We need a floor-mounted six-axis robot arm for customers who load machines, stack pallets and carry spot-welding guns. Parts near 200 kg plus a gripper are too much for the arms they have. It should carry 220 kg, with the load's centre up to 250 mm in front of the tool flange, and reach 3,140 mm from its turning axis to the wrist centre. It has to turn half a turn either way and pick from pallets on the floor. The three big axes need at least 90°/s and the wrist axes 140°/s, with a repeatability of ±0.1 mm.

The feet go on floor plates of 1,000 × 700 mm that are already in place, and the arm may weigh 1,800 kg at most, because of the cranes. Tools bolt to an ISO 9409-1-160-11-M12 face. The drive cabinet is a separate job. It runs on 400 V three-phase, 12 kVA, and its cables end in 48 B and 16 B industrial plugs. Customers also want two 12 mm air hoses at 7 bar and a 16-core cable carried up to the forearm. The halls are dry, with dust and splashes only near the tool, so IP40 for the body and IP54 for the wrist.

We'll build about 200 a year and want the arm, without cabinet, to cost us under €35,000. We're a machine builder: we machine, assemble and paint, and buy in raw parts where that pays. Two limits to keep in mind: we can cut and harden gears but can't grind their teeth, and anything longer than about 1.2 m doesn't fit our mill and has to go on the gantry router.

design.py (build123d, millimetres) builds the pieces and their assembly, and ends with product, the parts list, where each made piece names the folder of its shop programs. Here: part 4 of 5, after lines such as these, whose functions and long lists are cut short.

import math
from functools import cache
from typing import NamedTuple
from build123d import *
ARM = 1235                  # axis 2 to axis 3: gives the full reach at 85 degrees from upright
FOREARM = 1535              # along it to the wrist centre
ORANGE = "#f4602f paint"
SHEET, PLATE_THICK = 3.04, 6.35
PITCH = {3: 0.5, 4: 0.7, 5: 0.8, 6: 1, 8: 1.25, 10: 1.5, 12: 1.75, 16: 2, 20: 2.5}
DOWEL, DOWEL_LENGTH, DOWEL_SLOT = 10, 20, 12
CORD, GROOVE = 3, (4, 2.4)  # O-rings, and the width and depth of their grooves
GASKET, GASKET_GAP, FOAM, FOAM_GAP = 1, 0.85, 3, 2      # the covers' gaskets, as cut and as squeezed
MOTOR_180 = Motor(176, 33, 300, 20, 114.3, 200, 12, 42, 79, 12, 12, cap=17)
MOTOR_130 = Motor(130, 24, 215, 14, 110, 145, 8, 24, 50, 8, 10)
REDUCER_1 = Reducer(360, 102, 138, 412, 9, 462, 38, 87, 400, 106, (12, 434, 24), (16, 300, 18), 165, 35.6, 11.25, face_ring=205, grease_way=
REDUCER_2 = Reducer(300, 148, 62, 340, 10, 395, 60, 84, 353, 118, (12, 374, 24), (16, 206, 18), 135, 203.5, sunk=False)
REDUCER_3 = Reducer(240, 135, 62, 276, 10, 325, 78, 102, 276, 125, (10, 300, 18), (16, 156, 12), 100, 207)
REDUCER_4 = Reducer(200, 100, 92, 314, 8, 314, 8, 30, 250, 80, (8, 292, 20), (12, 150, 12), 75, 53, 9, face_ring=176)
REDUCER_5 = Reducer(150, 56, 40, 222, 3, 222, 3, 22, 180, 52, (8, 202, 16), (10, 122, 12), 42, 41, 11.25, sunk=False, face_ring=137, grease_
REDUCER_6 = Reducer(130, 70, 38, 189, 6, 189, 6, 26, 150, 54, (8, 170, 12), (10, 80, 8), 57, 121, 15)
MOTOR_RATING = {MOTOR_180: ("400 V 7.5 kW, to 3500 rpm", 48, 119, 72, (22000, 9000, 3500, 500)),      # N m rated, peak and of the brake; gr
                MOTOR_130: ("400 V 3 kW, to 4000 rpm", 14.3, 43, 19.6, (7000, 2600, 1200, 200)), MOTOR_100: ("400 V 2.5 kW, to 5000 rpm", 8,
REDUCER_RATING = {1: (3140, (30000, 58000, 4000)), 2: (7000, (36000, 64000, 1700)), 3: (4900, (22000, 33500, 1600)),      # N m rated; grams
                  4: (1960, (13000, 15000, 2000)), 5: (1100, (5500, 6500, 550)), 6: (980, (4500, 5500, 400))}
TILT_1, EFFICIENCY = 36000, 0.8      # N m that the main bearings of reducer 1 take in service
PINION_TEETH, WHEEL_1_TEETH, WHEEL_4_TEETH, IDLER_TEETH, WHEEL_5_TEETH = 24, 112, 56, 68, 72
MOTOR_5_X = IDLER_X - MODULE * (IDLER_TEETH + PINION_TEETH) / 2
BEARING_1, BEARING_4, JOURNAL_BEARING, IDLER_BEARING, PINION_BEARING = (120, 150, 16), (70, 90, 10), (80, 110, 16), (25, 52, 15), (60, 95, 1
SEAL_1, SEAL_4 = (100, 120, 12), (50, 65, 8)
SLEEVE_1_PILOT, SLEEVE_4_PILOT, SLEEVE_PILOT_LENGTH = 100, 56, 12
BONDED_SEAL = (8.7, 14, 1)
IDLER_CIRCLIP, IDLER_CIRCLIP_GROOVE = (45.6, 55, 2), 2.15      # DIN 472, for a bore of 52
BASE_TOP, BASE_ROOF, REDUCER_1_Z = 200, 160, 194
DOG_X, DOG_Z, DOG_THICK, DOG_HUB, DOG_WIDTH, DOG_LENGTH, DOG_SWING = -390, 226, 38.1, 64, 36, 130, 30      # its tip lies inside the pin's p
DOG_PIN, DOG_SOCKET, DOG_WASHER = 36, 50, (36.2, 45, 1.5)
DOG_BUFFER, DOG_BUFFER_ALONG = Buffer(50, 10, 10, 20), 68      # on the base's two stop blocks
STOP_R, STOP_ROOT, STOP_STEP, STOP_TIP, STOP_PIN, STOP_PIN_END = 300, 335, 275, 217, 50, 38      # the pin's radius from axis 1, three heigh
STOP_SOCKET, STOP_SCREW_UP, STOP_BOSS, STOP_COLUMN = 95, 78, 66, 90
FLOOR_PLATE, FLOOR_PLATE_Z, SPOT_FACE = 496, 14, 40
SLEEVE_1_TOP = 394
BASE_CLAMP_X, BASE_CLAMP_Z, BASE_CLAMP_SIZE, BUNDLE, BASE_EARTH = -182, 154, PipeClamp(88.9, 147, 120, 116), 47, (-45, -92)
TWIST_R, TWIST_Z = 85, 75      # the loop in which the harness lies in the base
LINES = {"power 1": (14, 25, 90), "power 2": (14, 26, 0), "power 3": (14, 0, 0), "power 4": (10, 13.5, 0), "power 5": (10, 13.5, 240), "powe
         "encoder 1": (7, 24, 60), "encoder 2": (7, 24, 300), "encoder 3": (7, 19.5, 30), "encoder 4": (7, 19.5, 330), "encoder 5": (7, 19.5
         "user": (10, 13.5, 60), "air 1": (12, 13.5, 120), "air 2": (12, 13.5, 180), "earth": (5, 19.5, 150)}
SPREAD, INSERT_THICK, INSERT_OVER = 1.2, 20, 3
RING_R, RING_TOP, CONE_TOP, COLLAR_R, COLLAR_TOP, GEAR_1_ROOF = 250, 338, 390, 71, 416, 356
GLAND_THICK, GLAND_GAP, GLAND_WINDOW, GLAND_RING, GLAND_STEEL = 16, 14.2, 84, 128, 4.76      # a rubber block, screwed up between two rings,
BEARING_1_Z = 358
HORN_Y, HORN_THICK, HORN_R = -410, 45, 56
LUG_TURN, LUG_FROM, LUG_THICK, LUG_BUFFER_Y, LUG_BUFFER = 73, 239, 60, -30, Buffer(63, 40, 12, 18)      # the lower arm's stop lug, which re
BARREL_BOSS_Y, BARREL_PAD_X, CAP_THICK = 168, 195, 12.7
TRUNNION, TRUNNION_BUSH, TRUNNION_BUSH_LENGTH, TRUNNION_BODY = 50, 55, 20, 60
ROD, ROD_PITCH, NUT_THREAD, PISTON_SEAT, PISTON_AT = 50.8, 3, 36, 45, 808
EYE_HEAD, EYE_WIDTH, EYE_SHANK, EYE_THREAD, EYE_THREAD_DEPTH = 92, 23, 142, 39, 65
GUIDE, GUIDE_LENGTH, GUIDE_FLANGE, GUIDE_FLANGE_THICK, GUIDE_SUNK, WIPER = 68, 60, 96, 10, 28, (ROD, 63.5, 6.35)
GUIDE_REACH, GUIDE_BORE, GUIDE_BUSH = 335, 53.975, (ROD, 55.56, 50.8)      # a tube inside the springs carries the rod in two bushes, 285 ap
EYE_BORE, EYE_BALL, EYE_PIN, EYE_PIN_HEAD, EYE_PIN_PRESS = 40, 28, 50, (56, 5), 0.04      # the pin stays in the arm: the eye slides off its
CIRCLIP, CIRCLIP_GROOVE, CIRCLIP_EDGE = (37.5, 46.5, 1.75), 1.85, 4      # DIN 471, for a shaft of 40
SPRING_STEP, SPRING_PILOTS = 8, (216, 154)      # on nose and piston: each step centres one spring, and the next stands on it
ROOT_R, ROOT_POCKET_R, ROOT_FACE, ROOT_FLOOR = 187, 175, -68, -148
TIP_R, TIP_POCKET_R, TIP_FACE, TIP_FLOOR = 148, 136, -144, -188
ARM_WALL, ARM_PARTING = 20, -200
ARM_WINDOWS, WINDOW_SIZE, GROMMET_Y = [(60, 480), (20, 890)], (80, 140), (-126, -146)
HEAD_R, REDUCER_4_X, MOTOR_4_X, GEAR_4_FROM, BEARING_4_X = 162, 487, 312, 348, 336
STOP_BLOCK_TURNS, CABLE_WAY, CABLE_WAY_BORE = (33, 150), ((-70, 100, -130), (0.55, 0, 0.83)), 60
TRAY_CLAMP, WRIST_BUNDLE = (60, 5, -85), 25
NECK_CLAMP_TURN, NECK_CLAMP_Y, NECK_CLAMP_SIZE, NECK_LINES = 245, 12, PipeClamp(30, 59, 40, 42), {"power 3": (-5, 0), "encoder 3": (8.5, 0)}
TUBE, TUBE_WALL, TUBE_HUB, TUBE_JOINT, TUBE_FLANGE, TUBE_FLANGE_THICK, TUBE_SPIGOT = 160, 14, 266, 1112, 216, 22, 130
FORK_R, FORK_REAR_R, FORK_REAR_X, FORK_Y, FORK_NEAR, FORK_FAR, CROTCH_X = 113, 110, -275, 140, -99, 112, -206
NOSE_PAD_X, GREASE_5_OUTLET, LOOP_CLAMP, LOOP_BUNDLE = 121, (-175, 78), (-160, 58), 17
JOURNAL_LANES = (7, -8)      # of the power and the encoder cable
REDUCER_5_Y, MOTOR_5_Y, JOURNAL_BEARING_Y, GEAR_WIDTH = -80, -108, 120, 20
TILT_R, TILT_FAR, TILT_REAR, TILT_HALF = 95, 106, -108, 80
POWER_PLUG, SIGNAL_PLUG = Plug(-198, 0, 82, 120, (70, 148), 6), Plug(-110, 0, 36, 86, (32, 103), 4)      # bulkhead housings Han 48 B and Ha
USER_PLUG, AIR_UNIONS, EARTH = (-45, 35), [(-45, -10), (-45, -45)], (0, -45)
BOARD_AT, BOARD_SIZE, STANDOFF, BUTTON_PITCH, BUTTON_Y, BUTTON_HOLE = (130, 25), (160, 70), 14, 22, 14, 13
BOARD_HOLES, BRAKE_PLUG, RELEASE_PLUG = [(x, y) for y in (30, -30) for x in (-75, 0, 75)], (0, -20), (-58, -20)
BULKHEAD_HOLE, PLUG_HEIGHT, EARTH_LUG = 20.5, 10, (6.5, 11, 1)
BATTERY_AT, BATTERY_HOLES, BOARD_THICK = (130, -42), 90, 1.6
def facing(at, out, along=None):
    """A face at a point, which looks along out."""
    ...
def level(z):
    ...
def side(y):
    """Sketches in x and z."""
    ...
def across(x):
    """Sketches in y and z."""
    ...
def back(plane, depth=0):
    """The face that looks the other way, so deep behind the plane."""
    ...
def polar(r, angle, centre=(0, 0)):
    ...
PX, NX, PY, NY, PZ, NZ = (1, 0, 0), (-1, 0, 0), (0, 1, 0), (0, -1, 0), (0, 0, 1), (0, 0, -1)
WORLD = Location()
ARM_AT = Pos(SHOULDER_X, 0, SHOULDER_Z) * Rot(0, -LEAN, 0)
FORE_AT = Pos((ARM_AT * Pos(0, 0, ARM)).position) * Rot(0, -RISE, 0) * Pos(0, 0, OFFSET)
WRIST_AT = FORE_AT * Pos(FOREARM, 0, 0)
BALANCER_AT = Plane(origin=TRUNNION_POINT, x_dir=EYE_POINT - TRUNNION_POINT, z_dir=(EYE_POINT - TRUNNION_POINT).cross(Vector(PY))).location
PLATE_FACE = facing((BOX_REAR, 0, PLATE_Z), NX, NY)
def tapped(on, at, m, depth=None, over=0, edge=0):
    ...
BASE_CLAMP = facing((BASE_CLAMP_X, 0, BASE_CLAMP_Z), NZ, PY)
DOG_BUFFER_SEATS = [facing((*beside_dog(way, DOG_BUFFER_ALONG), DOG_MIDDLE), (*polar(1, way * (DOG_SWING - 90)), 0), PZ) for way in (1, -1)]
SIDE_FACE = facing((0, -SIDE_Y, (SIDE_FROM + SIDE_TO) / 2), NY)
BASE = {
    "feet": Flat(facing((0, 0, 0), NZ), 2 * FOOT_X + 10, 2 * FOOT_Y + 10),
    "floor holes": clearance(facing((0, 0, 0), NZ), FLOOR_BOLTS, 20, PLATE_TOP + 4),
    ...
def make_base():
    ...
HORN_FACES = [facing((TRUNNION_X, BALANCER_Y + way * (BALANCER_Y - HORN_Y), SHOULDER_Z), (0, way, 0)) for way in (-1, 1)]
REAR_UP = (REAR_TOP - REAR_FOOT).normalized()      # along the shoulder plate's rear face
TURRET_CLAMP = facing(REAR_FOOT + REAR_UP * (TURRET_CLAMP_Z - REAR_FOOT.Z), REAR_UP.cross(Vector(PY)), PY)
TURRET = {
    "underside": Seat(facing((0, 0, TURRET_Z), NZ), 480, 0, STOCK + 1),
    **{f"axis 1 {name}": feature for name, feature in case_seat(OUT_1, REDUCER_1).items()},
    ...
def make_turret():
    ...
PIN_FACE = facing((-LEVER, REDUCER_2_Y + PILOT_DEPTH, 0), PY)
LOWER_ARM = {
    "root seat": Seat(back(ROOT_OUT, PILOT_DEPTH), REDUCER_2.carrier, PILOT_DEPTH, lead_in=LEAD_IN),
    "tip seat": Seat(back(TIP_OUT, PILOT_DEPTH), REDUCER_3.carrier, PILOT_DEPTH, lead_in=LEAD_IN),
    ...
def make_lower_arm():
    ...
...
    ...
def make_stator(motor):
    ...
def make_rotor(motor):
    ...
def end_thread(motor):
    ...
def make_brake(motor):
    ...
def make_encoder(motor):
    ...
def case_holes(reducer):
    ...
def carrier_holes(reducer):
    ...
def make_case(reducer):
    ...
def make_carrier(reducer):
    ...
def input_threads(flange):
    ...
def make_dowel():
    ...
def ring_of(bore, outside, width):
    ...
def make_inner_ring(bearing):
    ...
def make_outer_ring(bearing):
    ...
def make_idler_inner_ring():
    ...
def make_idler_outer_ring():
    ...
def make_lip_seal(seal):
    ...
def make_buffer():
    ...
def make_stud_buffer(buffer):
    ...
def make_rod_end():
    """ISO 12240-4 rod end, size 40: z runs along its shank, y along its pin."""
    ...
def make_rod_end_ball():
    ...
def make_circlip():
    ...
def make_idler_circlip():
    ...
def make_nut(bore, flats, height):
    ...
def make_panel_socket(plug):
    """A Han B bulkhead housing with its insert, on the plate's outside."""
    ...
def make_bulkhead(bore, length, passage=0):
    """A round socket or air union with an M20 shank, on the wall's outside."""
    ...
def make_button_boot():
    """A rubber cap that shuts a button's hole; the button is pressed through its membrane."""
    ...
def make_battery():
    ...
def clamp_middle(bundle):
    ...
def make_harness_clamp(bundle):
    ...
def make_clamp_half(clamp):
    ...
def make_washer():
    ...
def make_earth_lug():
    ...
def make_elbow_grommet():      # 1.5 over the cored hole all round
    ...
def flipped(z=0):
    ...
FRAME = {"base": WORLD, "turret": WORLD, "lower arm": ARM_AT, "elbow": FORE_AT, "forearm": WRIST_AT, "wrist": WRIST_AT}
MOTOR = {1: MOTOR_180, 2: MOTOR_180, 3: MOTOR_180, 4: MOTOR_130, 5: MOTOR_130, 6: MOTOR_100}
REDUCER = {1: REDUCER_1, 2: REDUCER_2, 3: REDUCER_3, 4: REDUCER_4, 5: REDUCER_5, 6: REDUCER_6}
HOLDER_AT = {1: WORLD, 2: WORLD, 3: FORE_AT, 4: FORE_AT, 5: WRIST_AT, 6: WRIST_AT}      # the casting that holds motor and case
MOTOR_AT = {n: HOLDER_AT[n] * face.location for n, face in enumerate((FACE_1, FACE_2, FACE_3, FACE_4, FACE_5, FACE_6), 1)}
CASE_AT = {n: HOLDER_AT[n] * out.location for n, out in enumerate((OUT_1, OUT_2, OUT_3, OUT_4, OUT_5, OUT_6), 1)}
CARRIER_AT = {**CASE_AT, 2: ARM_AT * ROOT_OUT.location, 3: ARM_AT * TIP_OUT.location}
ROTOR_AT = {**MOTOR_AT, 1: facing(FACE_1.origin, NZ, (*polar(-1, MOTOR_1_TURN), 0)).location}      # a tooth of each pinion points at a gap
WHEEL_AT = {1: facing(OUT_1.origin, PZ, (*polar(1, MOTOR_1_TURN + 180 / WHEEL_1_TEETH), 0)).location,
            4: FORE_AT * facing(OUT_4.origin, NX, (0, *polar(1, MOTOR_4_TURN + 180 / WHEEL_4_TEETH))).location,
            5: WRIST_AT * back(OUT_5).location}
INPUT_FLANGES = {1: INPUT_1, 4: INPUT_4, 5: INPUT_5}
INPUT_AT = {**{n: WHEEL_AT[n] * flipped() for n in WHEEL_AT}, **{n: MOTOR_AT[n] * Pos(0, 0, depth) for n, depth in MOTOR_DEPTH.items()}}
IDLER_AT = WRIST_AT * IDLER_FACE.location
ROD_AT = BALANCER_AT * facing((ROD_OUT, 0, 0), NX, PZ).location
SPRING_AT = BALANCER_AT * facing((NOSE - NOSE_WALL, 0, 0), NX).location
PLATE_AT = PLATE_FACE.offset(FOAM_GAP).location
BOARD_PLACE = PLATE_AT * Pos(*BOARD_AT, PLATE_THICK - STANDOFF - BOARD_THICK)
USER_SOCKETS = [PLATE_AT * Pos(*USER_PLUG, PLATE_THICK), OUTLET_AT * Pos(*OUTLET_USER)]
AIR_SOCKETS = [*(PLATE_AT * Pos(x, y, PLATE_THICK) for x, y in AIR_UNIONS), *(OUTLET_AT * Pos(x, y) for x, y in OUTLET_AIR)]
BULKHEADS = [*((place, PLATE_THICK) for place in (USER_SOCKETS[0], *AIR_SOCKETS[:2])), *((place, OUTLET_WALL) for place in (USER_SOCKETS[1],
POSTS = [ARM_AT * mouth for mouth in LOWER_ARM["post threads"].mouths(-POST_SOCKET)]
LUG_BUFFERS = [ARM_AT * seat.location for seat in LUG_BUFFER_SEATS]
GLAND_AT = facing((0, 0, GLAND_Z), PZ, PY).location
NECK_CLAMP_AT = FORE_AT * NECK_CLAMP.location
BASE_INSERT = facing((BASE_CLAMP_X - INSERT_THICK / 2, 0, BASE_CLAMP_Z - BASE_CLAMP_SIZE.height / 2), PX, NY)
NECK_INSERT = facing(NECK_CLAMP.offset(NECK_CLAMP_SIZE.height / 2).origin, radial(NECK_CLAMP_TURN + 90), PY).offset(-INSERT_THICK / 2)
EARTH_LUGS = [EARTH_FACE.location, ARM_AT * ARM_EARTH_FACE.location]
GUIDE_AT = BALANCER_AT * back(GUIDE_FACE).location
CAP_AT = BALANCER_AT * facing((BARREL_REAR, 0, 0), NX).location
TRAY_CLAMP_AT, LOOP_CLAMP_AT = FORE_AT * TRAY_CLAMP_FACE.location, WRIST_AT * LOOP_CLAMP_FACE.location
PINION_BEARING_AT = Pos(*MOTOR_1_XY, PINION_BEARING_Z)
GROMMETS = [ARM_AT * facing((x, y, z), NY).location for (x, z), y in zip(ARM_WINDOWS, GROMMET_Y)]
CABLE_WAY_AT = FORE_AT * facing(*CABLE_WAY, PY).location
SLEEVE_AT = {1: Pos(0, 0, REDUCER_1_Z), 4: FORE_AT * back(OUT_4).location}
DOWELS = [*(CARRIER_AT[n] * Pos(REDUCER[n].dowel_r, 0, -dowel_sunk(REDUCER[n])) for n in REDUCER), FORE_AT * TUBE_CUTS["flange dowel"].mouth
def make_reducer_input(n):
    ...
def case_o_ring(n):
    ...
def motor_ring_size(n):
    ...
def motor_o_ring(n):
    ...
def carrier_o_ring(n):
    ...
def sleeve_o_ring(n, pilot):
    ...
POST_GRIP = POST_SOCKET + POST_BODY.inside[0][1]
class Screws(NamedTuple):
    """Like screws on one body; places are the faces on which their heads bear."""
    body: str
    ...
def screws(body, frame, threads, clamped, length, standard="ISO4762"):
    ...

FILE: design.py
def buttons(body, frame, threads, clamped, length):
    return screws(body, frame, threads, clamped, length, "ISO7380")


def set_screws(body, frame, threads, tip, length):
    return screws(body, frame, threads, length - tip, length, "ISO4026")


def plugs(body, frame, *holes):
    """Set screws that shut a grease room, just under the skin."""
    return Screws(body, "ISO4026", holes[0].d, 10, [frame * mouth for threads in holes for mouth in threads.mouths(1.5)])


def grip(holes):
    return holes.depth - holes.head[1]


def case_screws(body, n, threads, length):
    return screws(body, HOLDER_AT[n], threads, grip(case_holes(REDUCER[n])), length)


def motor_screws(body, n, threads, length):
    return screws(body, HOLDER_AT[n], threads, MOTOR[n].flange, length)


def wheel_screws(n, holes, length):
    return screws(f"wheel {n}", INPUT_AT[n], input_threads(INPUT_FLANGES[n]), grip(holes[0]), length)


SCREWS = {
    "Base bolt": screws("base", CARRIER_AT[1], carrier_holes(REDUCER_1), grip(BASE["carrier holes"]), 60),
    "Sleeve 1 screw": screws("base", WORLD, BASE["sleeve threads"], grip(SLEEVE_1_HOLES[0]), 20),
    "Dog screw": screws("base", WORLD, BASE["dog thread"], DOG_SOCKET + DOG_PIN_BODY.inside[0][1], 100),
    "Side cover screw": buttons("base", WORLD, BASE["cover threads"], FOAM_GAP + SHEET, 16),
    "Plate screw": buttons("base", WORLD, BASE["plate threads"], FOAM_GAP + PLATE_THICK, 20),
    "Floor screw": buttons("base", WORLD, BASE["floor threads"], SHEET, 10),
    "Axis 1 drain plug": plugs("base", WORLD, BASE["axis 1 drain"]),
    "Power socket screw": screws("base", PLATE_AT, PLATE_THREADS["power"], 4, 10),
    "Signal socket screw": screws("base", PLATE_AT, PLATE_THREADS["signal"], 4, 10),
    "Battery screw": screws("base", PLATE_AT, tapped(under(0), [(x, -y) for x, y in BATTERY_SCREWS], 4), 2, 6),
    "Board screw": buttons("base", BOARD_PLACE, tapped(under(BOARD_THICK), BOARD_HOLES, 3), BOARD_THICK, 8),
    "Earth screw": screws("base", PLATE_AT, tapped(level(0), [EARTH], 6), PLATE_THICK, 16),
    "Base earth screw": screws("base", WORLD, BASE["earth thread"], EARTH_LUG[2], 10),
    "Base clamp screw": screws("base", WORLD, BASE["clamp threads"], BASE_CLAMP_SIZE.height, 130),
    "Case 1 screw": case_screws("turret", 1, TURRET["axis 1 case threads"], 55),
    "Motor 1 screw": motor_screws("turret", 1, TURRET["motor 1 threads"], 45),
    "Case 2 screw": case_screws("turret", 2, TURRET["axis 2 case threads"], 45),
    "Motor 2 screw": motor_screws("turret", 2, TURRET["motor 2 threads"], 35),
    "Stop pin screw": set_screws("turret", WORLD, TURRET["stop thread"], (STOP_COLUMN - STOP_GROOVE.d) / 2, 20),
    "Gland screw": buttons("turret", GLAND_AT, GLAND_THREADS, GLAND_GAP + GLAND_STEEL, 25),
    "Trunnion set screw": set_screws("turret", WORLD, TURRET["horn threads"], HORN_R - TRUNNION_GROOVE.d / 2, 25),
    "Clamp screw": screws("turret", WORLD, TURRET["clamp threads"], 8, 16),
    "Axis 1 grease plug": plugs("turret", WORLD, TURRET["axis 1 plugs"]),
    "Axis 2 grease plug": plugs("turret", WORLD, TURRET["axis 2 plugs"]),
    "Wheel 1 screw": wheel_screws(1, WHEEL_1_HOLES, 25),
    "Pinion 1 screw": screws("rotor 1", ROTOR_AT[1], end_thread(MOTOR_180), PINION_1.inside[1][1] - MOTOR_180.shaft_length, 110),
    "Shoulder bolt": screws("lower arm", CARRIER_AT[2], carrier_holes(REDUCER_2), grip(LOWER_ARM["root holes"]), 50),
    "Elbow bolt": screws("lower arm", CARRIER_AT[3], carrier_holes(REDUCER_3), grip(LOWER_ARM["tip holes"]), 50),
    "Shoulder cover screw": buttons("lower arm", ARM_AT, LOWER_ARM["root cover threads"], SHEET, 10),
    "Elbow cover screw": buttons("lower arm", ARM_AT, LOWER_ARM["tip cover threads"], SHEET, 10),
    "Elbow post screw": screws("lower arm", ARM_AT, LOWER_ARM["post threads"], POST_GRIP, 90),
    "Arm earth screw": screws("lower arm", ARM_AT, LOWER_ARM["earth thread"], EARTH_LUG[2], 10),
    "Cap screw": screws("barrel", BALANCER_AT, BARREL_CUTS["cap threads"], CAP_THICK, 30),
    "Cap plug": plugs("barrel", CAP_AT, CAP_HOLES[1]),
    "Guide screw": screws("barrel", BALANCER_AT, BARREL_CUTS["guide threads"], GUIDE_FLANGE_THICK, 20),
    "Case 3 screw": case_screws("elbow", 3, ELBOW["axis 3 case threads"], 30),
    "Motor 3 screw": motor_screws("elbow", 3, ELBOW["motor 3 threads"], 35),
    "Case 4 screw": case_screws("elbow", 4, ELBOW["axis 4 case threads"], 25),
    "Motor 4 screw": motor_screws("elbow", 4, ELBOW["motor 4 threads"], 30),
    "Cowl screw": screws("elbow", FORE_AT, ELBOW["cowl threads"], COWL_FOOT, 20),
    "Tray clamp screw": screws("elbow", FORE_AT, ELBOW["clamp threads"], 8, 16),
    "Neck clamp screw": screws("elbow", FORE_AT, ELBOW["neck clamp threads"], NECK_CLAMP_SIZE.height, 55),
    "Axis 3 grease plug": plugs("elbow", FORE_AT, ELBOW["axis 3 inlet"], ELBOW["axis 3 outlet"]),
    "Axis 4 grease plug": plugs("elbow", FORE_AT, ELBOW["axis 4 inlet"], ELBOW["axis 4 outlet"]),
    "Wheel 4 screw": wheel_screws(4, WHEEL_4_HOLES, 20),
    "Pinion 4 screw": buttons("rotor 4", ROTOR_AT[4], end_thread(MOTOR_130), 3, 25),
    "Forearm bolt": screws("forearm", FORE_AT, TUBE_CUTS["carrier threads"], grip(carrier_holes(REDUCER_4)), 100),
    "Sleeve 4 screw": screws("forearm", FORE_AT, TUBE_CUTS["sleeve threads"], grip(SLEEVE_4_HOLES[0]), 16),
    "Fork screw": screws("forearm", WRIST_AT, FORK["tube threads"], TUBE_FLANGE_THICK, 40),
    "Case 5 screw": screws("forearm", WRIST_AT, FORK["case holes"]._replace(d=8), BONDED_SEAL[2] - FORK["case holes"].head[1], 45),
    "Motor 5 screw": motor_screws("forearm", 5, FORK["motor threads"], 30),
    "Idler screw": screws("forearm", WRIST_AT, FORK["idler thread"], IDLER_PIN.inside[0][1] + FORK["idler seat"].depth, 45),
    "Near cover screw": screws("forearm", WRIST_AT, FORK["near cover threads"], GASKET_GAP + COVER_FOOT, 25),
    "Far cover screw": screws("forearm", WRIST_AT, FORK["far cover threads"], GASKET_GAP + COVER_FOOT, 25),
    "Loop clamp screw": screws("forearm", WRIST_AT, FORK["clamp threads"], 8, 16),
    "Axis 5 outlet plug": plugs("forearm", WRIST_AT, FORK["outlet"]),
    "Wheel 5 screw": wheel_screws(5, WHEEL_5_HOLES, 20),
    "Pinion 5 screw": buttons("rotor 5", ROTOR_AT[5], end_thread(MOTOR_130), 3, 25),
    "Wrist bolt": screws("wrist", WRIST_AT, TILT["carrier threads"], grip(carrier_holes(REDUCER_5)), 60),
    "Journal screw": screws("wrist", WRIST_AT, TILT["journal threads"], grip(JOURNAL_HOLES[0]), 45),
    "Case 6 screw": case_screws("wrist", 6, TILT["case threads"], 25),
    "Motor 6 screw": motor_screws("wrist", 6, TILT["motor threads"], 20),
    "Tilt cover screw": buttons("wrist", WRIST_AT, TILT["cover threads"], FOAM_GAP + SHEET, 12),
    "Axis 6 grease plug": plugs("wrist", WRIST_AT, TILT["inlet"], TILT["outlet"]),
    "Axis 5 inlet plug": plugs("wrist", WRIST_AT, TILT["axis 5 inlet"]),
    "Flange screw": screws("flange", CARRIER_AT[6], carrier_holes(REDUCER_6), grip(FLANGE_HOLES[0]), 35),
}


# ================================================================ cable ways
def spot(place, point=(0, 0, 0)):
    return [round(v, 2) for v in (place * Pos(*point)).position]


def heading(place, way=PZ):
    return [round(v, 4) for v in ((place * Pos(*way)).position - place.position).normalized()]


def run(*stations):
    """Stations (body, point, heading), given in the body's frame."""
    return [[body, spot(FRAME[body], point), heading(FRAME[body], way)] for body, point, way in stations]


def lane(stations, u, v, beside=PY):
    """One cable of a bundle, u and v off its middle; at the first station u runs that way."""
    beside, points = Vector(beside), []
    for body, point, way in stations:
        ahead = Vector(way)
        beside = (beside - ahead * beside.dot(ahead)).normalized()
        points.append([body, [round(c, 2) for c in Vector(point) + beside * u + ahead.cross(beside) * v], way])
    return points


def leaving(body, place, point, way=NZ):
    return [[body, spot(place, point), heading(place, way)]]


def entering(body, place, point, way):
    return [[body, spot(place, point), heading(place, [-c for c in way])]]


def motor_plug(body, n, which):
    return entering(body, MOTOR_AT[n], *plug_points(MOTOR[n])[which])


def cable(d, finish, *parts):
    return {"d": d, "finish": finish, "through": [station for part in parts for station in part]}


CLAMP_AT = TURRET_CLAMP.location
WINDOWS = [(x, y - ARM_WALL / 2, z) for (x, z), y in zip(ARM_WINDOWS, GROMMET_Y)]
# Between the base's clamp and the turret's gland the harness lies in a loop, a metre long, which takes the twist of axis 1.
BASE_RUN = run(*(("base", spot(BASE_INSERT.location, (0, 0, z)), PX) for z in (-10, INSERT_THICK + 10)), ("base", (-40, -TWIST_R, TWIST_Z + 10), (0.4, -0.9, 0)),
               *(("base", (*polar(TWIST_R, turn, (TWIST_R, -TWIST_R)), TWIST_Z), (*polar(1, turn + 90), 0)) for turn in (-90, -30, 30, 90)),
               ("base", (0, 0, BASE_ROOF), PZ), ("turret", (0, 0, SLEEVE_1_TOP), PZ), ("turret", (0, 0, COLLAR_TOP + 14), PZ))
TRUNK = run(("turret", (52, 33, 535), (0.45, 0.3, 1)), *(("turret", spot(CLAMP_AT * Pos(0, end), clamp_middle(BUNDLE)), tuple(REAR_UP)) for end in (12, -12)), ("turret", (104, 60, 830), (0.3, 0.1, 1)),
            ("turret", (125, 100, 985), (-0.3, 0.5, 0.8)), ("turret", (20, 190, 1070), (-0.85, 0.4, 0.35)), ("lower arm", (-225, 150, 630), (0.3, -0.7, 0.55)), ("lower arm", (-60, 10, 560), (0.65, -0.45, -0.6)),
            ("lower arm", WINDOWS[0], NY), ("lower arm", (55, -240, 590), PZ), ("lower arm", (28, -245, 790), PZ), ("lower arm", WINDOWS[1], PY),
            ("elbow", (-20, 60, -650), (-0.6, 0.8, 0)), ("elbow", (-200, 140, -555), (-0.6, 0.1, 0.8)), ("elbow", (-215, 115, -340), (0.45, -0.1, 0.9)), ("elbow", *CABLE_WAY),
            ("elbow", spot(facing(*CABLE_WAY).location, (0, 0, 35)), CABLE_WAY[1]))
AT_ARM, AT_NECK = 8, 14      # stations after which cables leave the trunk
TUBE_GROMMET_X, JOURNAL_GROMMET_Y = TUBE_JOINT + 6 - ARM_WALL, TILT_FAR
FOREARM_RUN = run(*(("elbow", spot(TRAY_CLAMP_FACE.location * Pos(0, end), clamp_middle(WRIST_BUNDLE)), PX) for end in (12, -12)),
                  ("elbow", (290, 0, 0), PX), ("forearm", (520 - FOREARM, 0, 0), PX), ("forearm", (TUBE_GROMMET_X + ARM_WALL - FOREARM, 0, 0), PX))
WRIST_LANES = {"power 5": (-6, 0), "power 6": (6, 0), "encoder 5": (0, 9), "encoder 6": (0, -9)}


def wrist_loop(which):
    """Under the far cover a cable of motor 6 lies in a spiral of a turn and a half, which winds and unwinds with axis 5."""
    y, z, r = FORK_Y + clamp_middle(LOOP_BUNDLE)[2] + (3.5, -5)[which], -JOURNAL_LANES[which], (33, 25)[which]
    outer = [((-222, 66), (1, 0, -0.15)), (LOOP_CLAMP, PX), ((0, 87), PX), ((86, 0), NZ), ((0, -80), NX), ((-70, 0), PZ)]
    inner = [((r, z + 2 * r), PX), ((2 * r, z + r), NZ), ((r, z), NX)]
    return run(*((body, (x, y, height), way) for body, stations in (("forearm", outer), ("wrist", inner)) for (x, height), way in stations),
               ("wrist", (0, JOURNAL_GROMMET_Y + ARM_WALL, z), NY), ("wrist", (0, JOURNAL_GROMMET_Y, z), NY))


def harness(name, count=None):
    """A line's way through the base, and along so many stations of the trunk."""
    _, r, turn = LINES[name]
    return lane(BASE_RUN, *polar(SPREAD * r, turn), NY) + lane(TRUNK, *polar(r, turn))[:count]

def branch(name):
    """A motor's cable: along the trunk, and on to its plug."""
    n, which = int(name[-1]), int(name.startswith("encoder"))
    trunk = harness(name, {1: 0, 2: 0, 3: AT_NECK}.get(n))
    if n == 1:
        return trunk + (run(("turret", (8, 62, 600), PZ), ("turret", (30, 69, 723), PZ)) if which else []) + motor_plug("turret", 1, which)
    if n == 2:
        over = run(("turret", (76, 110 + 30 * which, 530), (0.3, 1, 0)), ("turret", (230, 172 + 10 * which, 520), (1, 0.1, 0.2)))
        return trunk + over + (run(("turret", (290, 283, 582), PY)) if which else []) + motor_plug("turret", 2, which)
    if n == 3:
        y = NECK_CLAMP_Y + NECK_LINES[name][0]
        clamped = [("elbow", spot(NECK_INSERT.location, (*NECK_LINES[name], z)), tuple(NECK_INSERT.z_dir)) for z in (-10, INSERT_THICK + 10)]
        return trunk + run(("elbow", (-190, y + 52, -450), (0.55, -0.6, 0.58)), *clamped, ("elbow", (50, y + 30, -470), (0.85, 0.4, 0.35)), ("elbow", (104, y + 88, -385), (0.1, 0.5, 0.85)),
                           *([("elbow", (100, 205, -340), PY)] if which else [])) + motor_plug("elbow", 3, which)
    if n == 4:
        return trunk + motor_plug("elbow", 4, which)
    trunk += lane(FOREARM_RUN, *WRIST_LANES[name])
    (y, z), x = WRIST_LANES[name], 14 * which + 28 * (n - 5)
    trunk += run(("forearm", (-375 - z / 2, y + 2, 38 + z / 2), (0.4, 0.1, 0.9)), ("forearm", (-316 + x, 52, 80), (0.2, 1, 0)))
    if n == 5:
        return trunk + run(("forearm", (MOTOR_5_X + plug_points(MOTOR[5])[which][0][0], 110, 70), (0, 0.72, -0.69))) + motor_plug("forearm", 5, which)
    return trunk + wrist_loop(which) + motor_plug("wrist", 6, which)


def from_socket(plug, k):
    return leaving("base", PLATE_AT, (plug.x, (k - 2.5) * plug.height / 7, PLATE_THICK - 16))


def through_arm(name, finish, first, last):
    return cable(LINES[name][0], finish, leaving("base", first, (0, 0, -16)), harness(name), entering("elbow", last, (0, 0, -16), NZ))


# ================================================================ helpers for the product's description
def copies(*names):
    """All copies of a set of screws, or the first of any other piece."""
    return [copy for name in names for copy in ([f"{name}-{k + 1}" for k in range(len(SCREWS[name].places))] if name in SCREWS else [name if name.rpartition("-")[2].isdigit() else f"{name}-1"])]


def on_body(body, *names):
    return copies(*names, *(name for name, group in SCREWS.items() if group.body == body))


def motor_case(n):
    return [f"Motor {n} {part}" for part in ("stator", "brake", "encoder", "O-ring")]


def reducer_case(n):
    return [f"Reducer {n} case", f"Reducer {n} O-ring"]


def several(name, first, last):
    return [f"{name}-{k}" for k in range(first, last + 1)]


def put(names, place=None, way=PZ, travel=60):
    """A step of the assembly: these come from that way, given in that place's frame."""
    names = [names] if isinstance(names, str) else names
    return {"put": names if names[0][0] == "@" else copies(*names), **({"from": heading(place, way), "travel": travel} if place else {})}


def drive_in(*names):
    return [put(name, SCREWS[name].places[0], PZ, SCREWS[name].length + 3) for name in names]


def fit_plugs(*names):
    return [put(copy, place, PZ, 15) for name in names for copy, place in zip(copies(name), SCREWS[name].places)]


def group(name, *steps):
    return {"group": name, "steps": list(steps)}


def reducer_unit(n):
    return [f"Reducer {n} {part}" for part in ("case", "carrier", "input")]


def sealed_reducer(n):
    return group(f"reducer {n}", put(reducer_unit(n)), press_dowel(n), put(f"Reducer {n} O-ring", CASE_AT[n], NZ, 40), *([put(f"Carrier {n} O-ring", CASE_AT[n], PZ, 20)] if REDUCER[n].face_ring else []))


def press_dowel(n):
    """On the bench, with the carrier's back on the anvil."""
    return put(f"Dowel-{n}", CARRIER_AT[n], PZ, DOWEL_LENGTH)


def sealed_sleeve(n, name):
    return group(f"sleeve {n}", put(name), put(f"Sleeve {n} O-ring", SLEEVE_AT[n], NZ, 20))


def screw_in(name, places, buffer):
    return [put(f"{name}-{k}", place, PZ, buffer.stud + 3) for k, place in enumerate(places, 1)]


def onto_eye_pin(start, *names):
    """In through the arm's slot, and sideways onto the pin's free end."""
    return {"put": copies(*names), "path": [[0, start - EYE_PIN_END - 0.5, 0], [120 * c for c in heading(ARM_AT, NX)]]}


def clamp_halves(place, clamp):
    return [half * make_clamp_half(clamp) for half in (place, place * flipped(clamp.height))]


def fit_clamp(name, place, travel):
    return *(put(part, place, PZ, travel) for part in (f"{name} clamp-1", f"{name} insert", f"{name} clamp-2")), *drive_in(f"{name} clamp screw")


def fit_motor(n, travel, *pinion):
    unit = [f"Motor {n} {part}" for part in ("stator", "rotor", "brake", "encoder")]
    return [group(f"motor {n}", put(unit), put(f"Motor {n} O-ring", MOTOR_AT[n], PZ, 90), *pinion), put(f"@motor {n}", MOTOR_AT[n], NZ, travel), *drive_in(f"Motor {n} screw")]


def small_pinion(n):
    return put(f"Pinion-{n - 3}", ROTOR_AT[n]), put(f"Pinion washer-{n - 3}", ROTOR_AT[n], PZ, 15), *drive_in(f"Pinion {n} screw")


def rings(name):
    return [f"{name} inner ring", f"{name} outer ring"]


def hinge(name, on, moves, place, way=PZ, **more):
    return {"name": name, "type": "hinge", "on": on, "moves": moves, "at": spot(place), "axis": heading(place, way), **more}


def reduction(n):
    """The reducer's input follows its axis."""
    return {"follows": f"wheel {n}" if n in WHEEL_AT else f"rotor {n}", "drive": f"axis {n}", "ratio": REDUCER[n].ratio, "between": copies(f"Reducer {n} input", f"Reducer {n} carrier"), "unit": True}


def mesh(follows, drive, follower, follower_teeth, driver, driver_teeth):
    return {"follows": follows, "drive": drive, "ratio": -driver_teeth / follower_teeth, "between": copies(follower, driver)}


def made(folder, material, finish, **more):
    return {"folder": folder, "material": material, "finish": finish, **more}


def bought(name, material, finish, grams, *threads):
    return {"bought": name, "material": material, "finish": finish, "grams": grams, **({"threads": [thread for group in threads for thread in group]} if threads else {})}


def stud_buffer(buffer, hardness, grams):
    return bought(f"polyurethane buffer {buffer.d}x{buffer.height}, {hardness}, on a steel plate with an M{buffer.m} stud", "TPU", "#e8642c plastic", grams, thread(True, buffer.m, PITCH[buffer.m], 0, -buffer.stud))


def female(holes, pitch=None):
    return [{"male": False, "d": holes.d, "pitch": pitch or PITCH[holes.d], "from": spot(mouth), "to": spot(mouth, (0, 0, -holes.depth))} for mouth in holes.mouths()]


def thread(male, d, pitch, first, last):
    return [{"male": male, "d": d, "pitch": pitch, "from": [0, 0, first], "to": [0, 0, last]}]


def drive_pieces(n):
    motor, reducer = MOTOR[n], REDUCER[n]
    rating, torque, _, holds, (stator, rotor, brake, encoder) = MOTOR_RATING[motor]
    servo = f"AC servo motor, {rating}, {torque} N m, with 24 V brake of {holds} N m and absolute encoder"
    box = f"cycloidal reducer, ratio {reducer.ratio}, {REDUCER_RATING[n][0]} N m, with " + (f"tapered-roller main bearings for {TILT_1} N m of tilt" if n == 1 else "main bearings")
    case, carrier, gear_in = REDUCER_RATING[n][1]
    tapped_in = lambda holes: [female(holes)] if holes.kind == "tap" else []
    return {f"Motor {n} stator": bought(servo, "steel", "#3f4143 paint", stator), f"Motor {n} rotor": bought(servo, "steel", "steel", rotor, female(end_thread(motor))),
            f"Motor {n} brake": bought(servo, "steel", "blackened steel", brake), f"Motor {n} encoder": bought(servo, "aluminium", "black plastic", encoder),
            f"Motor {n} O-ring": {"bought": "ORING {}x{}".format(*motor_ring_size(n))}, f"Reducer {n} O-ring": {"bought": f"ORING {reducer.spigot - 5}x{CORD}"},
            **({f"Carrier {n} O-ring": {"bought": f"ORING {reducer.face_ring}x{CORD}"}} if reducer.face_ring else {}),
            f"Reducer {n} case": bought(box, "steel", ORANGE, case, *tapped_in(case_holes(reducer))), f"Reducer {n} carrier": bought(box, "steel", ORANGE, carrier, *tapped_in(carrier_holes(reducer))),
            f"Reducer {n} input": bought(box, "steel", "steel", gear_in, *([female(input_threads(INPUT_FLANGES[n]))] if n in INPUT_FLANGES else []))}


def bearing_pieces(name, number, size, grams):
    return {ring_name: bought("ball bearing {} {}x{}x{}".format(number, *size), "bearing steel 100Cr6", "steel", grams / 2) for ring_name in rings(name)}


def axis_drive(n, gearing, speed):
    """Torques at the axis: what the motor gives through the gearing, or what the reducer bears, if that is less."""
    _, rated, peak, *_ = MOTOR_RATING[MOTOR[n]]
    gain, bears = REDUCER[n].ratio * gearing * EFFICIENCY, REDUCER_RATING[n][0]
    return {"joint": f"axis {n}", "by": copies(f"Motor {n} stator", f"Motor {n} rotor"), "rated": round(min(rated * gain, bears)), "peak": round(min(peak * gain, 2.5 * bears)), "speed": speed, "brake": True}


if __name__ == "__main__":
    assembly = Compound(children=[
        WORLD * make_base(),  # Base-1
        SIDE_FACE.offset((FOAM_GAP - FOAM) / 2).location * make_side_gasket(),  # Side gasket-1
        SIDE_FACE.offset(FOAM_GAP).location * make_side_cover(),  # Side cover-1
        under(FLOOR_PLATE_Z).location * make_floor_plate(),  # Floor plate-1
        PLATE_FACE.offset((FOAM_GAP - FOAM) / 2).location * make_plate_gasket(),  # Plate gasket-1
        PLATE_AT * make_connector_plate(),  # Connector plate-1
        PLATE_AT * Pos(*POWER_PLUG[:2], PLATE_THICK) * make_panel_socket(POWER_PLUG),  # Power socket-1
        PLATE_AT * Pos(*SIGNAL_PLUG[:2], PLATE_THICK) * make_panel_socket(SIGNAL_PLUG),  # Signal socket-1
        *[place * make_bulkhead(16, 20) for place in USER_SOCKETS],  # User socket
        *[place * make_bulkhead(12, 18, 9) for place in AIR_SOCKETS],  # Air union
        *[place * flipped(-wall) * make_nut(20, 27, 5) for place, wall in BULKHEADS],  # Bulkhead nut
        PLATE_AT * Pos(*EARTH) * flipped() * make_nut(6, 10, 5.2),  # Earth nut-1
        *[PLATE_AT * Pos(x, y) * flipped(PLATE_THICK) * bush(3, 4.2, STANDOFF) for x, y in BOARD_POSTS],  # Standoff
        BOARD_PLACE * make_brake_board(),  # Brake board-1
        *[PLATE_AT * Pos(*BOARD_AT) * Pos(x, y, PLATE_THICK) * make_button_boot() for x, y in BUTTONS],  # Button boot
        PLATE_AT * Pos(*BATTERY_AT) * flipped() * make_battery(),  # Battery pack-1
        *[place * make_earth_lug() for place in EARTH_LUGS],  # Earth lug
        *[half for half in clamp_halves(BASE_CLAMP.location, BASE_CLAMP_SIZE)],  # Base clamp
        BASE_INSERT.location * make_base_insert(),  # Base insert-1
        SLEEVE_AT[1] * make_sleeve_1(),  # Base sleeve-1
        sleeve_o_ring(1, SLEEVE_1_PILOT),  # Sleeve 1 O-ring-1
        Pos(DOG_X, 0, DOG_Z) * bush(*DOG_WASHER),  # Dog washer-1
        Pos(DOG_X, 0, DOG_Z + DOG_WASHER[2]) * make_stop_dog(),  # Stop dog-1
        Pos(DOG_X, 0, DOG_Z) * make_dog_pin(),  # Dog pin-1
        *[seat.location * make_stud_buffer(DOG_BUFFER) for seat in DOG_BUFFER_SEATS],  # Dog buffer
        *[place * make_stud_buffer(LUG_BUFFER) for place in LUG_BUFFERS],  # Shoulder buffer
        *[place * make_stop_post() for place in POSTS],  # Stop post
        *[place * Pos(0, 0, 2) * make_buffer() for place in POSTS],  # Buffer
        *[place * make_dowel() for place in DOWELS],  # Dowel
        *[screw for screw in SCREWS["Base bolt"].copies()],  # Base bolt
        *[screw for screw in SCREWS["Sleeve 1 screw"].copies()],  # Sleeve 1 screw
        *[screw for screw in SCREWS["Dog screw"].copies()],  # Dog screw
        *[screw for screw in SCREWS["Side cover screw"].copies()],  # Side cover screw
        *[screw for screw in SCREWS["Plate screw"].copies()],  # Plate screw
        *[screw for screw in SCREWS["Power socket screw"].copies()],  # Power socket screw
        *[screw for screw in SCREWS["Signal socket screw"].copies()],  # Signal socket screw
        *[screw for screw in SCREWS["Battery screw"].copies()],  # Battery screw
        *[screw for screw in SCREWS["Board screw"].copies()],  # Board screw
        *[screw for screw in SCREWS["Earth screw"].copies()],  # Earth screw
        *[screw for screw in SCREWS["Base earth screw"].copies()],  # Base earth screw
        *[screw for screw in SCREWS["Base clamp screw"].copies()],  # Base clamp screw
        *[screw for screw in SCREWS["Floor screw"].copies()],  # Floor screw
        *[screw for screw in SCREWS["Axis 1 drain plug"].copies()],  # Axis 1 drain plug
        WORLD * make_turret(),  # Turret-1
        CASE_AT[1] * make_case(REDUCER[1]),  # Reducer 1 case-1
        CARRIER_AT[1] * make_carrier(REDUCER[1]),  # Reducer 1 carrier-1
        INPUT_AT[1] * make_reducer_input(1),  # Reducer 1 input-1
        case_o_ring(1),  # Reducer 1 O-ring-1
        carrier_o_ring(1),  # Carrier 1 O-ring-1
        MOTOR_AT[1] * make_stator(MOTOR[1]),  # Motor 1 stator-1
        ROTOR_AT[1] * make_rotor(MOTOR[1]),  # Motor 1 rotor-1
        MOTOR_AT[1] * make_brake(MOTOR[1]),  # Motor 1 brake-1
        MOTOR_AT[1] * make_encoder(MOTOR[1]),  # Motor 1 encoder-1
        motor_o_ring(1),  # Motor 1 O-ring-1
        *[screw for screw in SCREWS["Case 1 screw"].copies()],  # Case 1 screw
        *[screw for screw in SCREWS["Motor 1 screw"].copies()],  # Motor 1 screw
        WHEEL_AT[1] * make_wheel_1(),  # Turret wheel-1
        ROTOR_AT[1] * make_long_pinion(),  # Long pinion-1
        PINION_BEARING_AT * make_inner_ring(PINION_BEARING),  # Pinion bearing inner ring-1
        PINION_BEARING_AT * make_outer_ring(PINION_BEARING),  # Pinion bearing outer ring-1
        Pos(0, 0, BEARING_1_Z) * make_inner_ring(BEARING_1),  # Bearing 1 inner ring-1
        Pos(0, 0, BEARING_1_Z) * make_outer_ring(BEARING_1),  # Bearing 1 outer ring-1
        Pos(0, 0, SLEEVE_1_TOP) * make_lip_seal(SEAL_1),  # Turret seal-1
        GLAND_AT * make_gland_washer(),  # Gland washer-1
        GLAND_AT * Pos(0, 0, GLAND_STEEL + (GLAND_GAP - GLAND_THICK) / 2) * make_gland(),  # Gland-1
        GLAND_AT * Pos(0, 0, GLAND_STEEL + GLAND_GAP) * make_gland_ring(),  # Gland ring-1
        Pos(STOP_R, 0) * flipped(STOP_ROOT) * make_stop_pin(),  # Stop pin-1
        CLAMP_AT * make_harness_clamp(BUNDLE),  # Harness clamp-1
        *[screw for screw in SCREWS["Wheel 1 screw"].copies()],  # Wheel 1 screw
        *[screw for screw in SCREWS["Pinion 1 screw"].copies()],  # Pinion 1 screw
        *[screw for screw in SCREWS["Stop pin screw"].copies()],  # Stop pin screw
        *[screw for screw in SCREWS["Gland screw"].copies()],  # Gland screw
        *[screw for screw in SCREWS["Clamp screw"].copies()],  # Clamp screw
        *[screw for screw in SCREWS["Axis 1 grease plug"].copies()],  # Axis 1 grease plug
        *[screw for screw in SCREWS["Axis 2 grease plug"].copies()],  # Axis 2 grease plug
        ARM_AT * make_lower_arm(),  # Lower arm-1
        CASE_AT[2] * make_case(REDUCER[2]),  # Reducer 2 case-1
        CARRIER_AT[2] * make_carrier(REDUCER[2]),  # Reducer 2 carrier-1
        INPUT_AT[2] * make_reducer_input(2),  # Reducer 2 input-1
        case_o_ring(2),  # Reducer 2 O-ring-1
        MOTOR_AT[2] * make_stator(MOTOR[2]),  # Motor 2 stator-1
        ROTOR_AT[2] * make_rotor(MOTOR[2]),  # Motor 2 rotor-1
        MOTOR_AT[2] * make_brake(MOTOR[2]),  # Motor 2 brake-1
        MOTOR_AT[2] * make_encoder(MOTOR[2]),  # Motor 2 encoder-1
        motor_o_ring(2),  # Motor 2 O-ring-1
        *[screw for screw in SCREWS["Case 2 screw"].copies()],  # Case 2 screw
        *[screw for screw in SCREWS["Motor 2 screw"].copies()],  # Motor 2 screw
        ARM_AT * side(ROOT_FLOOR).location * make_shoulder_cover(),  # Shoulder cover-1
        ARM_AT * Pos(0, 0, ARM) * side(TIP_FLOOR).location * make_elbow_cover(),  # Elbow cover-1
        *[screw for screw in SCREWS["Shoulder bolt"].copies()],  # Shoulder bolt
        *[screw for screw in SCREWS["Elbow bolt"].copies()],  # Elbow bolt
        *[screw for screw in SCREWS["Shoulder cover screw"].copies()],  # Shoulder cover screw
        *[screw for screw in SCREWS["Elbow cover screw"].copies()],  # Elbow cover screw
        *[screw for screw in SCREWS["Elbow post screw"].copies()],  # Elbow post screw
        *[screw for screw in SCREWS["Arm earth screw"].copies()],  # Arm earth screw
        *[place * make_arm_grommet() for place in GROMMETS],  # Arm grommet
        BALANCER_AT * make_barrel(),  # Balancer barrel-1
        CAP_AT * make_barrel_cap(),  # Barrel cap-1
        GUIDE_AT * make_guide_tube(),  # Guide tube-1
        *[GUIDE_AT * Pos(0, 0, z) * ring_of(ROD + 0.08, GUIDE_BUSH[1] + 0.08, GUIDE_BUSH[2]) for z in BUSHES_AT],  # Guide bush
        GUIDE_AT * flipped(-GUIDE_FLANGE_THICK) * make_lip_seal(WIPER),  # Rod wiper-1
        *[BALANCER_AT * back(BARREL_CUTS[f"{name} bush bore"].on).location * ring_of(TRUNNION, TRUNNION_BUSH + 0.08, TRUNNION_BUSH_LENGTH) for name in ("near", "far")],  # Trunnion bush
        *[back(face).location * make_trunnion_pin() for face in HORN_FACES],  # Trunnion pin
        SPRING_AT * make_outer_spring(),  # Outer spring-1
        SPRING_AT * Pos(0, 0, SPRING_STEP) * make_middle_spring(),  # Middle spring-1
        SPRING_AT * Pos(0, 0, 2 * SPRING_STEP) * make_inner_spring(),  # Inner spring-1
        ROD_AT * make_piston_rod(),  # Piston rod-1
        ROD_AT * make_piston(),  # Piston-1
        ROD_AT * Pos(0, 0, NUT_AT) * make_nut(NUT_THREAD, 55, NUT_HEIGHT),  # Piston nut-1
        ROD_AT * Pos(0, 0, NUT_AT + NUT_HEIGHT) * make_nut(NUT_THREAD, 55, LOCK_NUT_HEIGHT),  # Piston lock nut-1
        ROD_AT * Pos(0, 0, EYE_SHANK) * Rot(0, 0, 90) * make_nut(EYE_THREAD, 60, EYE_NUT_HEIGHT),  # Eye lock nut-1
        ROD_AT * make_rod_end(),  # Rod end-1
        ROD_AT * make_rod_end_ball(),  # Rod end ball-1
        ARM_AT * back(PIN_FACE).location * make_eye_pin(),  # Eye pin-1
        ARM_AT * back(PIN_FACE).location * make_eye_spacer(),  # Eye spacer-1
        ARM_AT * back(PIN_FACE).location * Pos(0, 0, EYE_GROOVE.start + 0.05) * Rot(0, 0, 180) * make_circlip(),  # Eye circlip-1
        *[screw for screw in SCREWS["Cap screw"].copies()],  # Cap screw
        *[screw for screw in SCREWS["Cap plug"].copies()],  # Cap plug
        *[screw for screw in SCREWS["Guide screw"].copies()],  # Guide screw
        *[screw for screw in SCREWS["Trunnion set screw"].copies()],  # Trunnion set screw
        FORE_AT * make_elbow_housing(),  # Elbow housing-1
        CASE_AT[3] * make_case(REDUCER[3]),  # Reducer 3 case-1
        CARRIER_AT[3] * make_carrier(REDUCER[3]),  # Reducer 3 carrier-1
        INPUT_AT[3] * make_reducer_input(3),  # Reducer 3 input-1
        case_o_ring(3),  # Reducer 3 O-ring-1
        MOTOR_AT[3] * make_stator(MOTOR[3]),  # Motor 3 stator-1
        ROTOR_AT[3] * make_rotor(MOTOR[3]),  # Motor 3 rotor-1
        MOTOR_AT[3] * make_brake(MOTOR[3]),  # Motor 3 brake-1
        MOTOR_AT[3] * make_encoder(MOTOR[3]),  # Motor 3 encoder-1
        motor_o_ring(3),  # Motor 3 O-ring-1
        *[screw for screw in SCREWS["Case 3 screw"].copies()],  # Case 3 screw
        *[screw for screw in SCREWS["Motor 3 screw"].copies()],  # Motor 3 screw
        CABLE_WAY_AT * make_elbow_grommet(),  # Elbow grommet-1
        FORE_AT * make_cowl(),  # Cowl-1
        FORE_AT * make_cowl_seal(),  # Cowl seal-1
        TRAY_CLAMP_AT * make_harness_clamp(WRIST_BUNDLE),  # Tray clamp-1
        *[screw for screw in SCREWS["Tray clamp screw"].copies()],  # Tray clamp screw
        *[half for half in clamp_halves(NECK_CLAMP_AT, NECK_CLAMP_SIZE)],  # Neck clamp
        FORE_AT * NECK_INSERT.location * make_neck_insert(),  # Neck insert-1
        *[screw for screw in SCREWS["Neck clamp screw"].copies()],  # Neck clamp screw
        *[screw for screw in SCREWS["Cowl screw"].copies()],  # Cowl screw
        *[screw for screw in SCREWS["Axis 3 grease plug"].copies()],  # Axis 3 grease plug
        *[screw for screw in SCREWS["Axis 4 grease plug"].copies()],  # Axis 4 grease plug
        FORE_AT * make_forearm_tube(),  # Forearm tube-1
        FORE_AT * across(TUBE_GROMMET_X).location * make_tube_grommet(),  # Tube grommet-1
        CASE_AT[4] * make_case(REDUCER[4]),  # Reducer 4 case-1
        CARRIER_AT[4] * make_carrier(REDUCER[4]),  # Reducer 4 carrier-1
        INPUT_AT[4] * make_reducer_input(4),  # Reducer 4 input-1
        case_o_ring(4),  # Reducer 4 O-ring-1
        carrier_o_ring(4),  # Carrier 4 O-ring-1
        MOTOR_AT[4] * make_stator(MOTOR[4]),  # Motor 4 stator-1
        ROTOR_AT[4] * make_rotor(MOTOR[4]),  # Motor 4 rotor-1
        MOTOR_AT[4] * make_brake(MOTOR[4]),  # Motor 4 brake-1
        MOTOR_AT[4] * make_encoder(MOTOR[4]),  # Motor 4 encoder-1
        motor_o_ring(4),  # Motor 4 O-ring-1
        *[screw for screw in SCREWS["Case 4 screw"].copies()],  # Case 4 screw
        *[screw for screw in SCREWS["Motor 4 screw"].copies()],  # Motor 4 screw
        WHEEL_AT[4] * make_wheel_4(),  # Forearm wheel-1
        *[ROTOR_AT[n] * make_pinion() for n in (4, 5)],  # Pinion
        *[ROTOR_AT[n] * Pos(0, 0, PINION_SEAT) * make_washer() for n in (4, 5)],  # Pinion washer
        FORE_AT * across(BEARING_4_X).location * make_inner_ring(BEARING_4),  # Bearing 4 inner ring-1
        FORE_AT * across(BEARING_4_X).location * make_outer_ring(BEARING_4),  # Bearing 4 outer ring-1
        SLEEVE_AT[4] * make_sleeve_4(),  # Forearm sleeve-1
        sleeve_o_ring(4, SLEEVE_4_PILOT),  # Sleeve 4 O-ring-1
        FORE_AT * ELBOW["seal seat"].on.location * make_lip_seal(SEAL_4),  # Forearm seal-1
        *[screw for screw in SCREWS["Wheel 4 screw"].copies()],  # Wheel 4 screw
        *[screw for screw in SCREWS["Pinion 4 screw"].copies()],  # Pinion 4 screw
        *[screw for screw in SCREWS["Forearm bolt"].copies()],  # Forearm bolt
        *[screw for screw in SCREWS["Sleeve 4 screw"].copies()],  # Sleeve 4 screw
        WRIST_AT * make_wrist_fork(),  # Wrist fork-1
        CASE_AT[5] * make_case(REDUCER[5]),  # Reducer 5 case-1
        CARRIER_AT[5] * make_carrier(REDUCER[5]),  # Reducer 5 carrier-1
        INPUT_AT[5] * make_reducer_input(5),  # Reducer 5 input-1
        case_o_ring(5),  # Reducer 5 O-ring-1
        carrier_o_ring(5),  # Carrier 5 O-ring-1
        MOTOR_AT[5] * make_stator(MOTOR[5]),  # Motor 5 stator-1
        ROTOR_AT[5] * make_rotor(MOTOR[5]),  # Motor 5 rotor-1
        MOTOR_AT[5] * make_brake(MOTOR[5]),  # Motor 5 brake-1
        MOTOR_AT[5] * make_encoder(MOTOR[5]),  # Motor 5 encoder-1
        motor_o_ring(5),  # Motor 5 O-ring-1
        *[screw for screw in SCREWS["Case 5 screw"].copies()],  # Case 5 screw
        *[place * flipped() * bush(*BONDED_SEAL) for place in SCREWS["Case 5 screw"].places],  # Bonded seal
        *[screw for screw in SCREWS["Motor 5 screw"].copies()],  # Motor 5 screw
        WHEEL_AT[5] * make_wheel_5(),  # Wrist wheel-1
        IDLER_AT * Rot(0, 0, 180 / IDLER_TEETH) * make_idler(),  # Idler-1
        IDLER_AT * make_idler_pin(),  # Idler pin-1
        IDLER_AT * make_idler_spacer(),  # Idler spacer-1
        IDLER_AT * Pos(0, 0, IDLER_FROM + 2) * make_idler_inner_ring(),  # Idler inner ring-1
        IDLER_AT * Pos(0, 0, IDLER_FROM + 2) * make_idler_outer_ring(),  # Idler outer ring-1
        IDLER_AT * Pos(0, 0, IDLER_GROOVE.start + 0.1) * make_idler_circlip(),  # Idler circlip-1
        *[WRIST_AT * deck.offset((GASKET_GAP - GASKET) / 2).location * make_wrist_gasket() for deck in DECKS],  # Wrist gasket
        *[WRIST_AT * deck.offset(GASKET_GAP).location * make_wrist_cover() for deck in DECKS],  # Wrist cover
        *[screw for screw in SCREWS["Fork screw"].copies()],  # Fork screw
        *[screw for screw in SCREWS["Idler screw"].copies()],  # Idler screw
        *[screw for screw in SCREWS["Wheel 5 screw"].copies()],  # Wheel 5 screw
        *[screw for screw in SCREWS["Pinion 5 screw"].copies()],  # Pinion 5 screw
        *[screw for screw in SCREWS["Near cover screw"].copies()],  # Near cover screw
        *[screw for screw in SCREWS["Far cover screw"].copies()],  # Far cover screw
        LOOP_CLAMP_AT * make_harness_clamp(LOOP_BUNDLE),  # Loop clamp-1
        *[screw for screw in SCREWS["Loop clamp screw"].copies()],  # Loop clamp screw

        *[screw for screw in SCREWS["Axis 5 outlet plug"].copies()],  # Axis 5 outlet plug
        WRIST_AT * make_tilt_housing(),  # Tilt housing-1
        CASE_AT[6] * make_case(REDUCER[6]),  # Reducer 6 case-1
        CARRIER_AT[6] * make_carrier(REDUCER[6]),  # Reducer 6 carrier-1
        INPUT_AT[6] * make_reducer_input(6),  # Reducer 6 input-1
        case_o_ring(6),  # Reducer 6 O-ring-1
        MOTOR_AT[6] * make_stator(MOTOR[6]),  # Motor 6 stator-1
        ROTOR_AT[6] * make_rotor(MOTOR[6]),  # Motor 6 rotor-1
        MOTOR_AT[6] * make_brake(MOTOR[6]),  # Motor 6 brake-1
        MOTOR_AT[6] * make_encoder(MOTOR[6]),  # Motor 6 encoder-1
        motor_o_ring(6),  # Motor 6 O-ring-1
        *[screw for screw in SCREWS["Case 6 screw"].copies()],  # Case 6 screw
        *[screw for screw in SCREWS["Motor 6 screw"].copies()],  # Motor 6 screw
        WRIST_AT * facing((0, 0, 0), PY).location * make_journal(),  # Journal-1
        WRIST_AT * facing((0, JOURNAL_GROMMET_Y, 0), PY, NZ).location * make_journal_grommet(),  # Journal grommet-1
        WRIST_AT * facing((0, JOURNAL_BEARING_Y, 0), PY).location * make_inner_ring(JOURNAL_BEARING),  # Journal inner ring-1
        WRIST_AT * facing((0, JOURNAL_BEARING_Y, 0), PY).location * make_outer_ring(JOURNAL_BEARING),  # Journal outer ring-1
        WRIST_AT * TILT_COVER_FACE.offset((FOAM_GAP - FOAM) / 2).location * make_tilt_gasket(),  # Tilt gasket-1
        WRIST_AT * TILT_COVER_FACE.offset(FOAM_GAP).location * make_tilt_cover(),  # Tilt cover-1
        CARRIER_AT[6] * make_tool_flange(),  # Tool flange-1
        *[screw for screw in SCREWS["Wrist bolt"].copies()],  # Wrist bolt
        *[screw for screw in SCREWS["Journal screw"].copies()],  # Journal screw
        *[screw for screw in SCREWS["Tilt cover screw"].copies()],  # Tilt cover screw
        *[screw for screw in SCREWS["Axis 6 grease plug"].copies()],  # Axis 6 grease plug
        *[screw for screw in SCREWS["Axis 5 inlet plug"].copies()],  # Axis 5 inlet plug
        *[screw for screw in SCREWS["Flange screw"].copies()],  # Flange screw
    ])

    IRON, GEAR_STEEL, PIN_STEEL, MILD = "ductile iron", "case-hardening steel 16MnCr5", "alloy steel 42CrMo4", "mild steel S235"
    PAINTED = ("Case 1 screw", "Case 2 screw", "Case 3 screw", "Case 4 screw", "Fork screw", "Cap screw", "Cowl screw", "Side cover screw", "Shoulder cover screw", "Elbow cover screw", "Near cover screw", "Far cover screw",
               "Tilt cover screw", "Cap plug", "Axis 1 grease plug", "Axis 3 grease plug", "Axis 4 grease plug", "Axis 5 inlet plug", "Axis 5 outlet plug", "Axis 6 grease plug")      # sprayed with the finished arm, as are the reducers and the rod end; their hidden faces stay bare
    ROD_END_NAME = "rod end ISO 12240-4, size 40, M39x3, maintenance-free (chromed ball on PTFE fabric), sealed on both sides"
    BONDED_SEALS = several("Bonded seal", 1, REDUCER_5.case_screws[2])
    BOOTS = several("Button boot", 1, len(BUTTONS))
    product = {
        "name": "Six-axis industrial arm, 220 kg, 3,140 mm",
        "yearly": 200,
        "pieces": {
            "Base": made("base", IRON, ORANGE), "Turret": made("turret", IRON, ORANGE), "Lower arm": made("lower_arm", IRON, ORANGE), "Balancer barrel": made("barrel", IRON, ORANGE),
            "Elbow housing": made("elbow_housing", IRON, ORANGE), "Forearm tube": made("forearm_tube", IRON, ORANGE), "Wrist fork": made("wrist_fork", IRON, ORANGE), "Tilt housing": made("tilt_housing", IRON, ORANGE),
            "Wrist cover": made("wrist_cover", "aluminium A356", ORANGE), "Cowl": made("cowl", "aluminium A356", ORANGE), "Wrist gasket": made("wrist_gasket", "rubber NBR", "black rubber"),
            "Side cover": made("side_cover", MILD, ORANGE), "Connector plate": made("connector_plate", MILD, ORANGE), "Shoulder cover": made("shoulder_cover", MILD, ORANGE), "Elbow cover": made("elbow_cover", MILD, ORANGE),
            "Tilt cover": made("tilt_cover", MILD, ORANGE), "Barrel cap": made("barrel_cap", MILD, ORANGE), "Stop dog": made("stop_dog", "structural steel S355", ORANGE), "Stop pin": made("stop_pin", "structural steel S355", ORANGE),
            "Stop post": made("stop_post", PIN_STEEL, ORANGE), "Tilt gasket": made("tilt_gasket", "foam", "black foam"), "Arm grommet": made("arm_grommet", "rubber NBR", "black rubber"),
            "Side gasket": made("side_gasket", "foam", "black foam"), "Plate gasket": made("plate_gasket", "foam", "black foam"), "Floor plate": made("floor_plate", MILD, ORANGE),
            "Tube grommet": made("tube_grommet", "rubber NBR", "black rubber"), "Journal grommet": made("journal_grommet", "rubber NBR", "black rubber"),
            "Gland": made("gland", "rubber NBR", "black rubber"), "Gland washer": made("gland_washer", MILD, "zinc steel"), "Gland ring": made("gland_ring", MILD, ORANGE),
            "Base insert": made("base_insert", "rubber NBR", "black rubber"), "Neck insert": made("neck_insert", "rubber NBR", "black rubber"), "Dog pin": made("dog_pin", PIN_STEEL, ORANGE),
            "Base sleeve": made("base_sleeve", "steel C45", "steel"), "Forearm sleeve": made("forearm_sleeve", "steel C45", "steel"),
            "Turret wheel": made("turret_wheel", GEAR_STEEL, "steel"), "Forearm wheel": made("forearm_wheel", GEAR_STEEL, "steel"), "Wrist wheel": made("wrist_wheel", GEAR_STEEL, "steel"),
            "Long pinion": made("long_pinion", GEAR_STEEL, "steel"), "Pinion": made("pinion", GEAR_STEEL, "steel"), "Idler": made("idler", GEAR_STEEL, "steel"),
            "Idler pin": made("idler_pin", PIN_STEEL, "steel"), "Idler spacer": made("idler_spacer", "steel C45", "steel"), "Journal": made("journal", PIN_STEEL, "steel"), "Tool flange": made("tool_flange", PIN_STEEL, "blackened steel"),
            "Trunnion pin": made("trunnion_pin", PIN_STEEL, ORANGE), "Guide tube": made("guide_tube", "steel C45", ORANGE), "Piston": made("piston", "steel C45", "steel"),
            "Piston rod": made("piston_rod", "steel C45", "chrome", threads=thread(True, EYE_THREAD, ROD_PITCH, ROD_TIP, ROD_SHOULDER - RELIEF) + thread(True, NUT_THREAD, ROD_PITCH, ROD_END, NUT_AT + RELIEF)),
            "Eye pin": made("eye_pin", PIN_STEEL, "steel"), "Eye spacer": made("eye_spacer", "steel C45", "steel"), "Eye circlip": {**bought(f"circlip DIN 471 {EYE_BORE}x{CIRCLIP[2]}", "spring steel", "blackened steel", 6), "flexible": True},
            **{f"{name} spring": made(f"{name.lower()}_spring", "spring steel", "blackened steel") for name in ("Outer", "Middle", "Inner")},
            "Brake board": made("brake_board", "FR4", "green plastic"),
            **{name: piece for n in MOTOR for name, piece in drive_pieces(n).items()},
            **bearing_pieces("Bearing 1", 61824, BEARING_1, 650), **bearing_pieces("Bearing 4", 61814, BEARING_4, 140), **bearing_pieces("Journal", "61916-2RS", JOURNAL_BEARING, 400),
            **bearing_pieces("Pinion bearing", "6012-2RS", PINION_BEARING, 420), "Idler inner ring": {"bought": "BEARING 6205"}, "Idler outer ring": {"bought": "BEARING 6205"},
            "Idler circlip": {**bought(f"circlip DIN 472 {IDLER_BEARING[1]}x{IDLER_CIRCLIP[2]}", "spring steel", "blackened steel", 9), "flexible": True},
            "Turret seal": bought("lip seal DIN 3760 100x120x12", "rubber FKM", "black rubber", 70), "Forearm seal": bought("lip seal DIN 3760 50x65x8", "rubber FKM", "black rubber", 20),
            "Trunnion bush": bought("wrapped plain bush ISO 3547 50x55x20, steel-backed with a PTFE lining, runs dry", "steel", "tin", 62),
            "Guide bush": bought("wrapped plain bush {}x{}x{} (2 inch series), steel-backed with a PTFE lining, runs dry".format(*GUIDE_BUSH), "steel", "tin", 150),
            "Rod wiper": bought("rod wiper with a metal case, {}x{}x{}".format(*WIPER), "rubber NBR", "black rubber", 15),
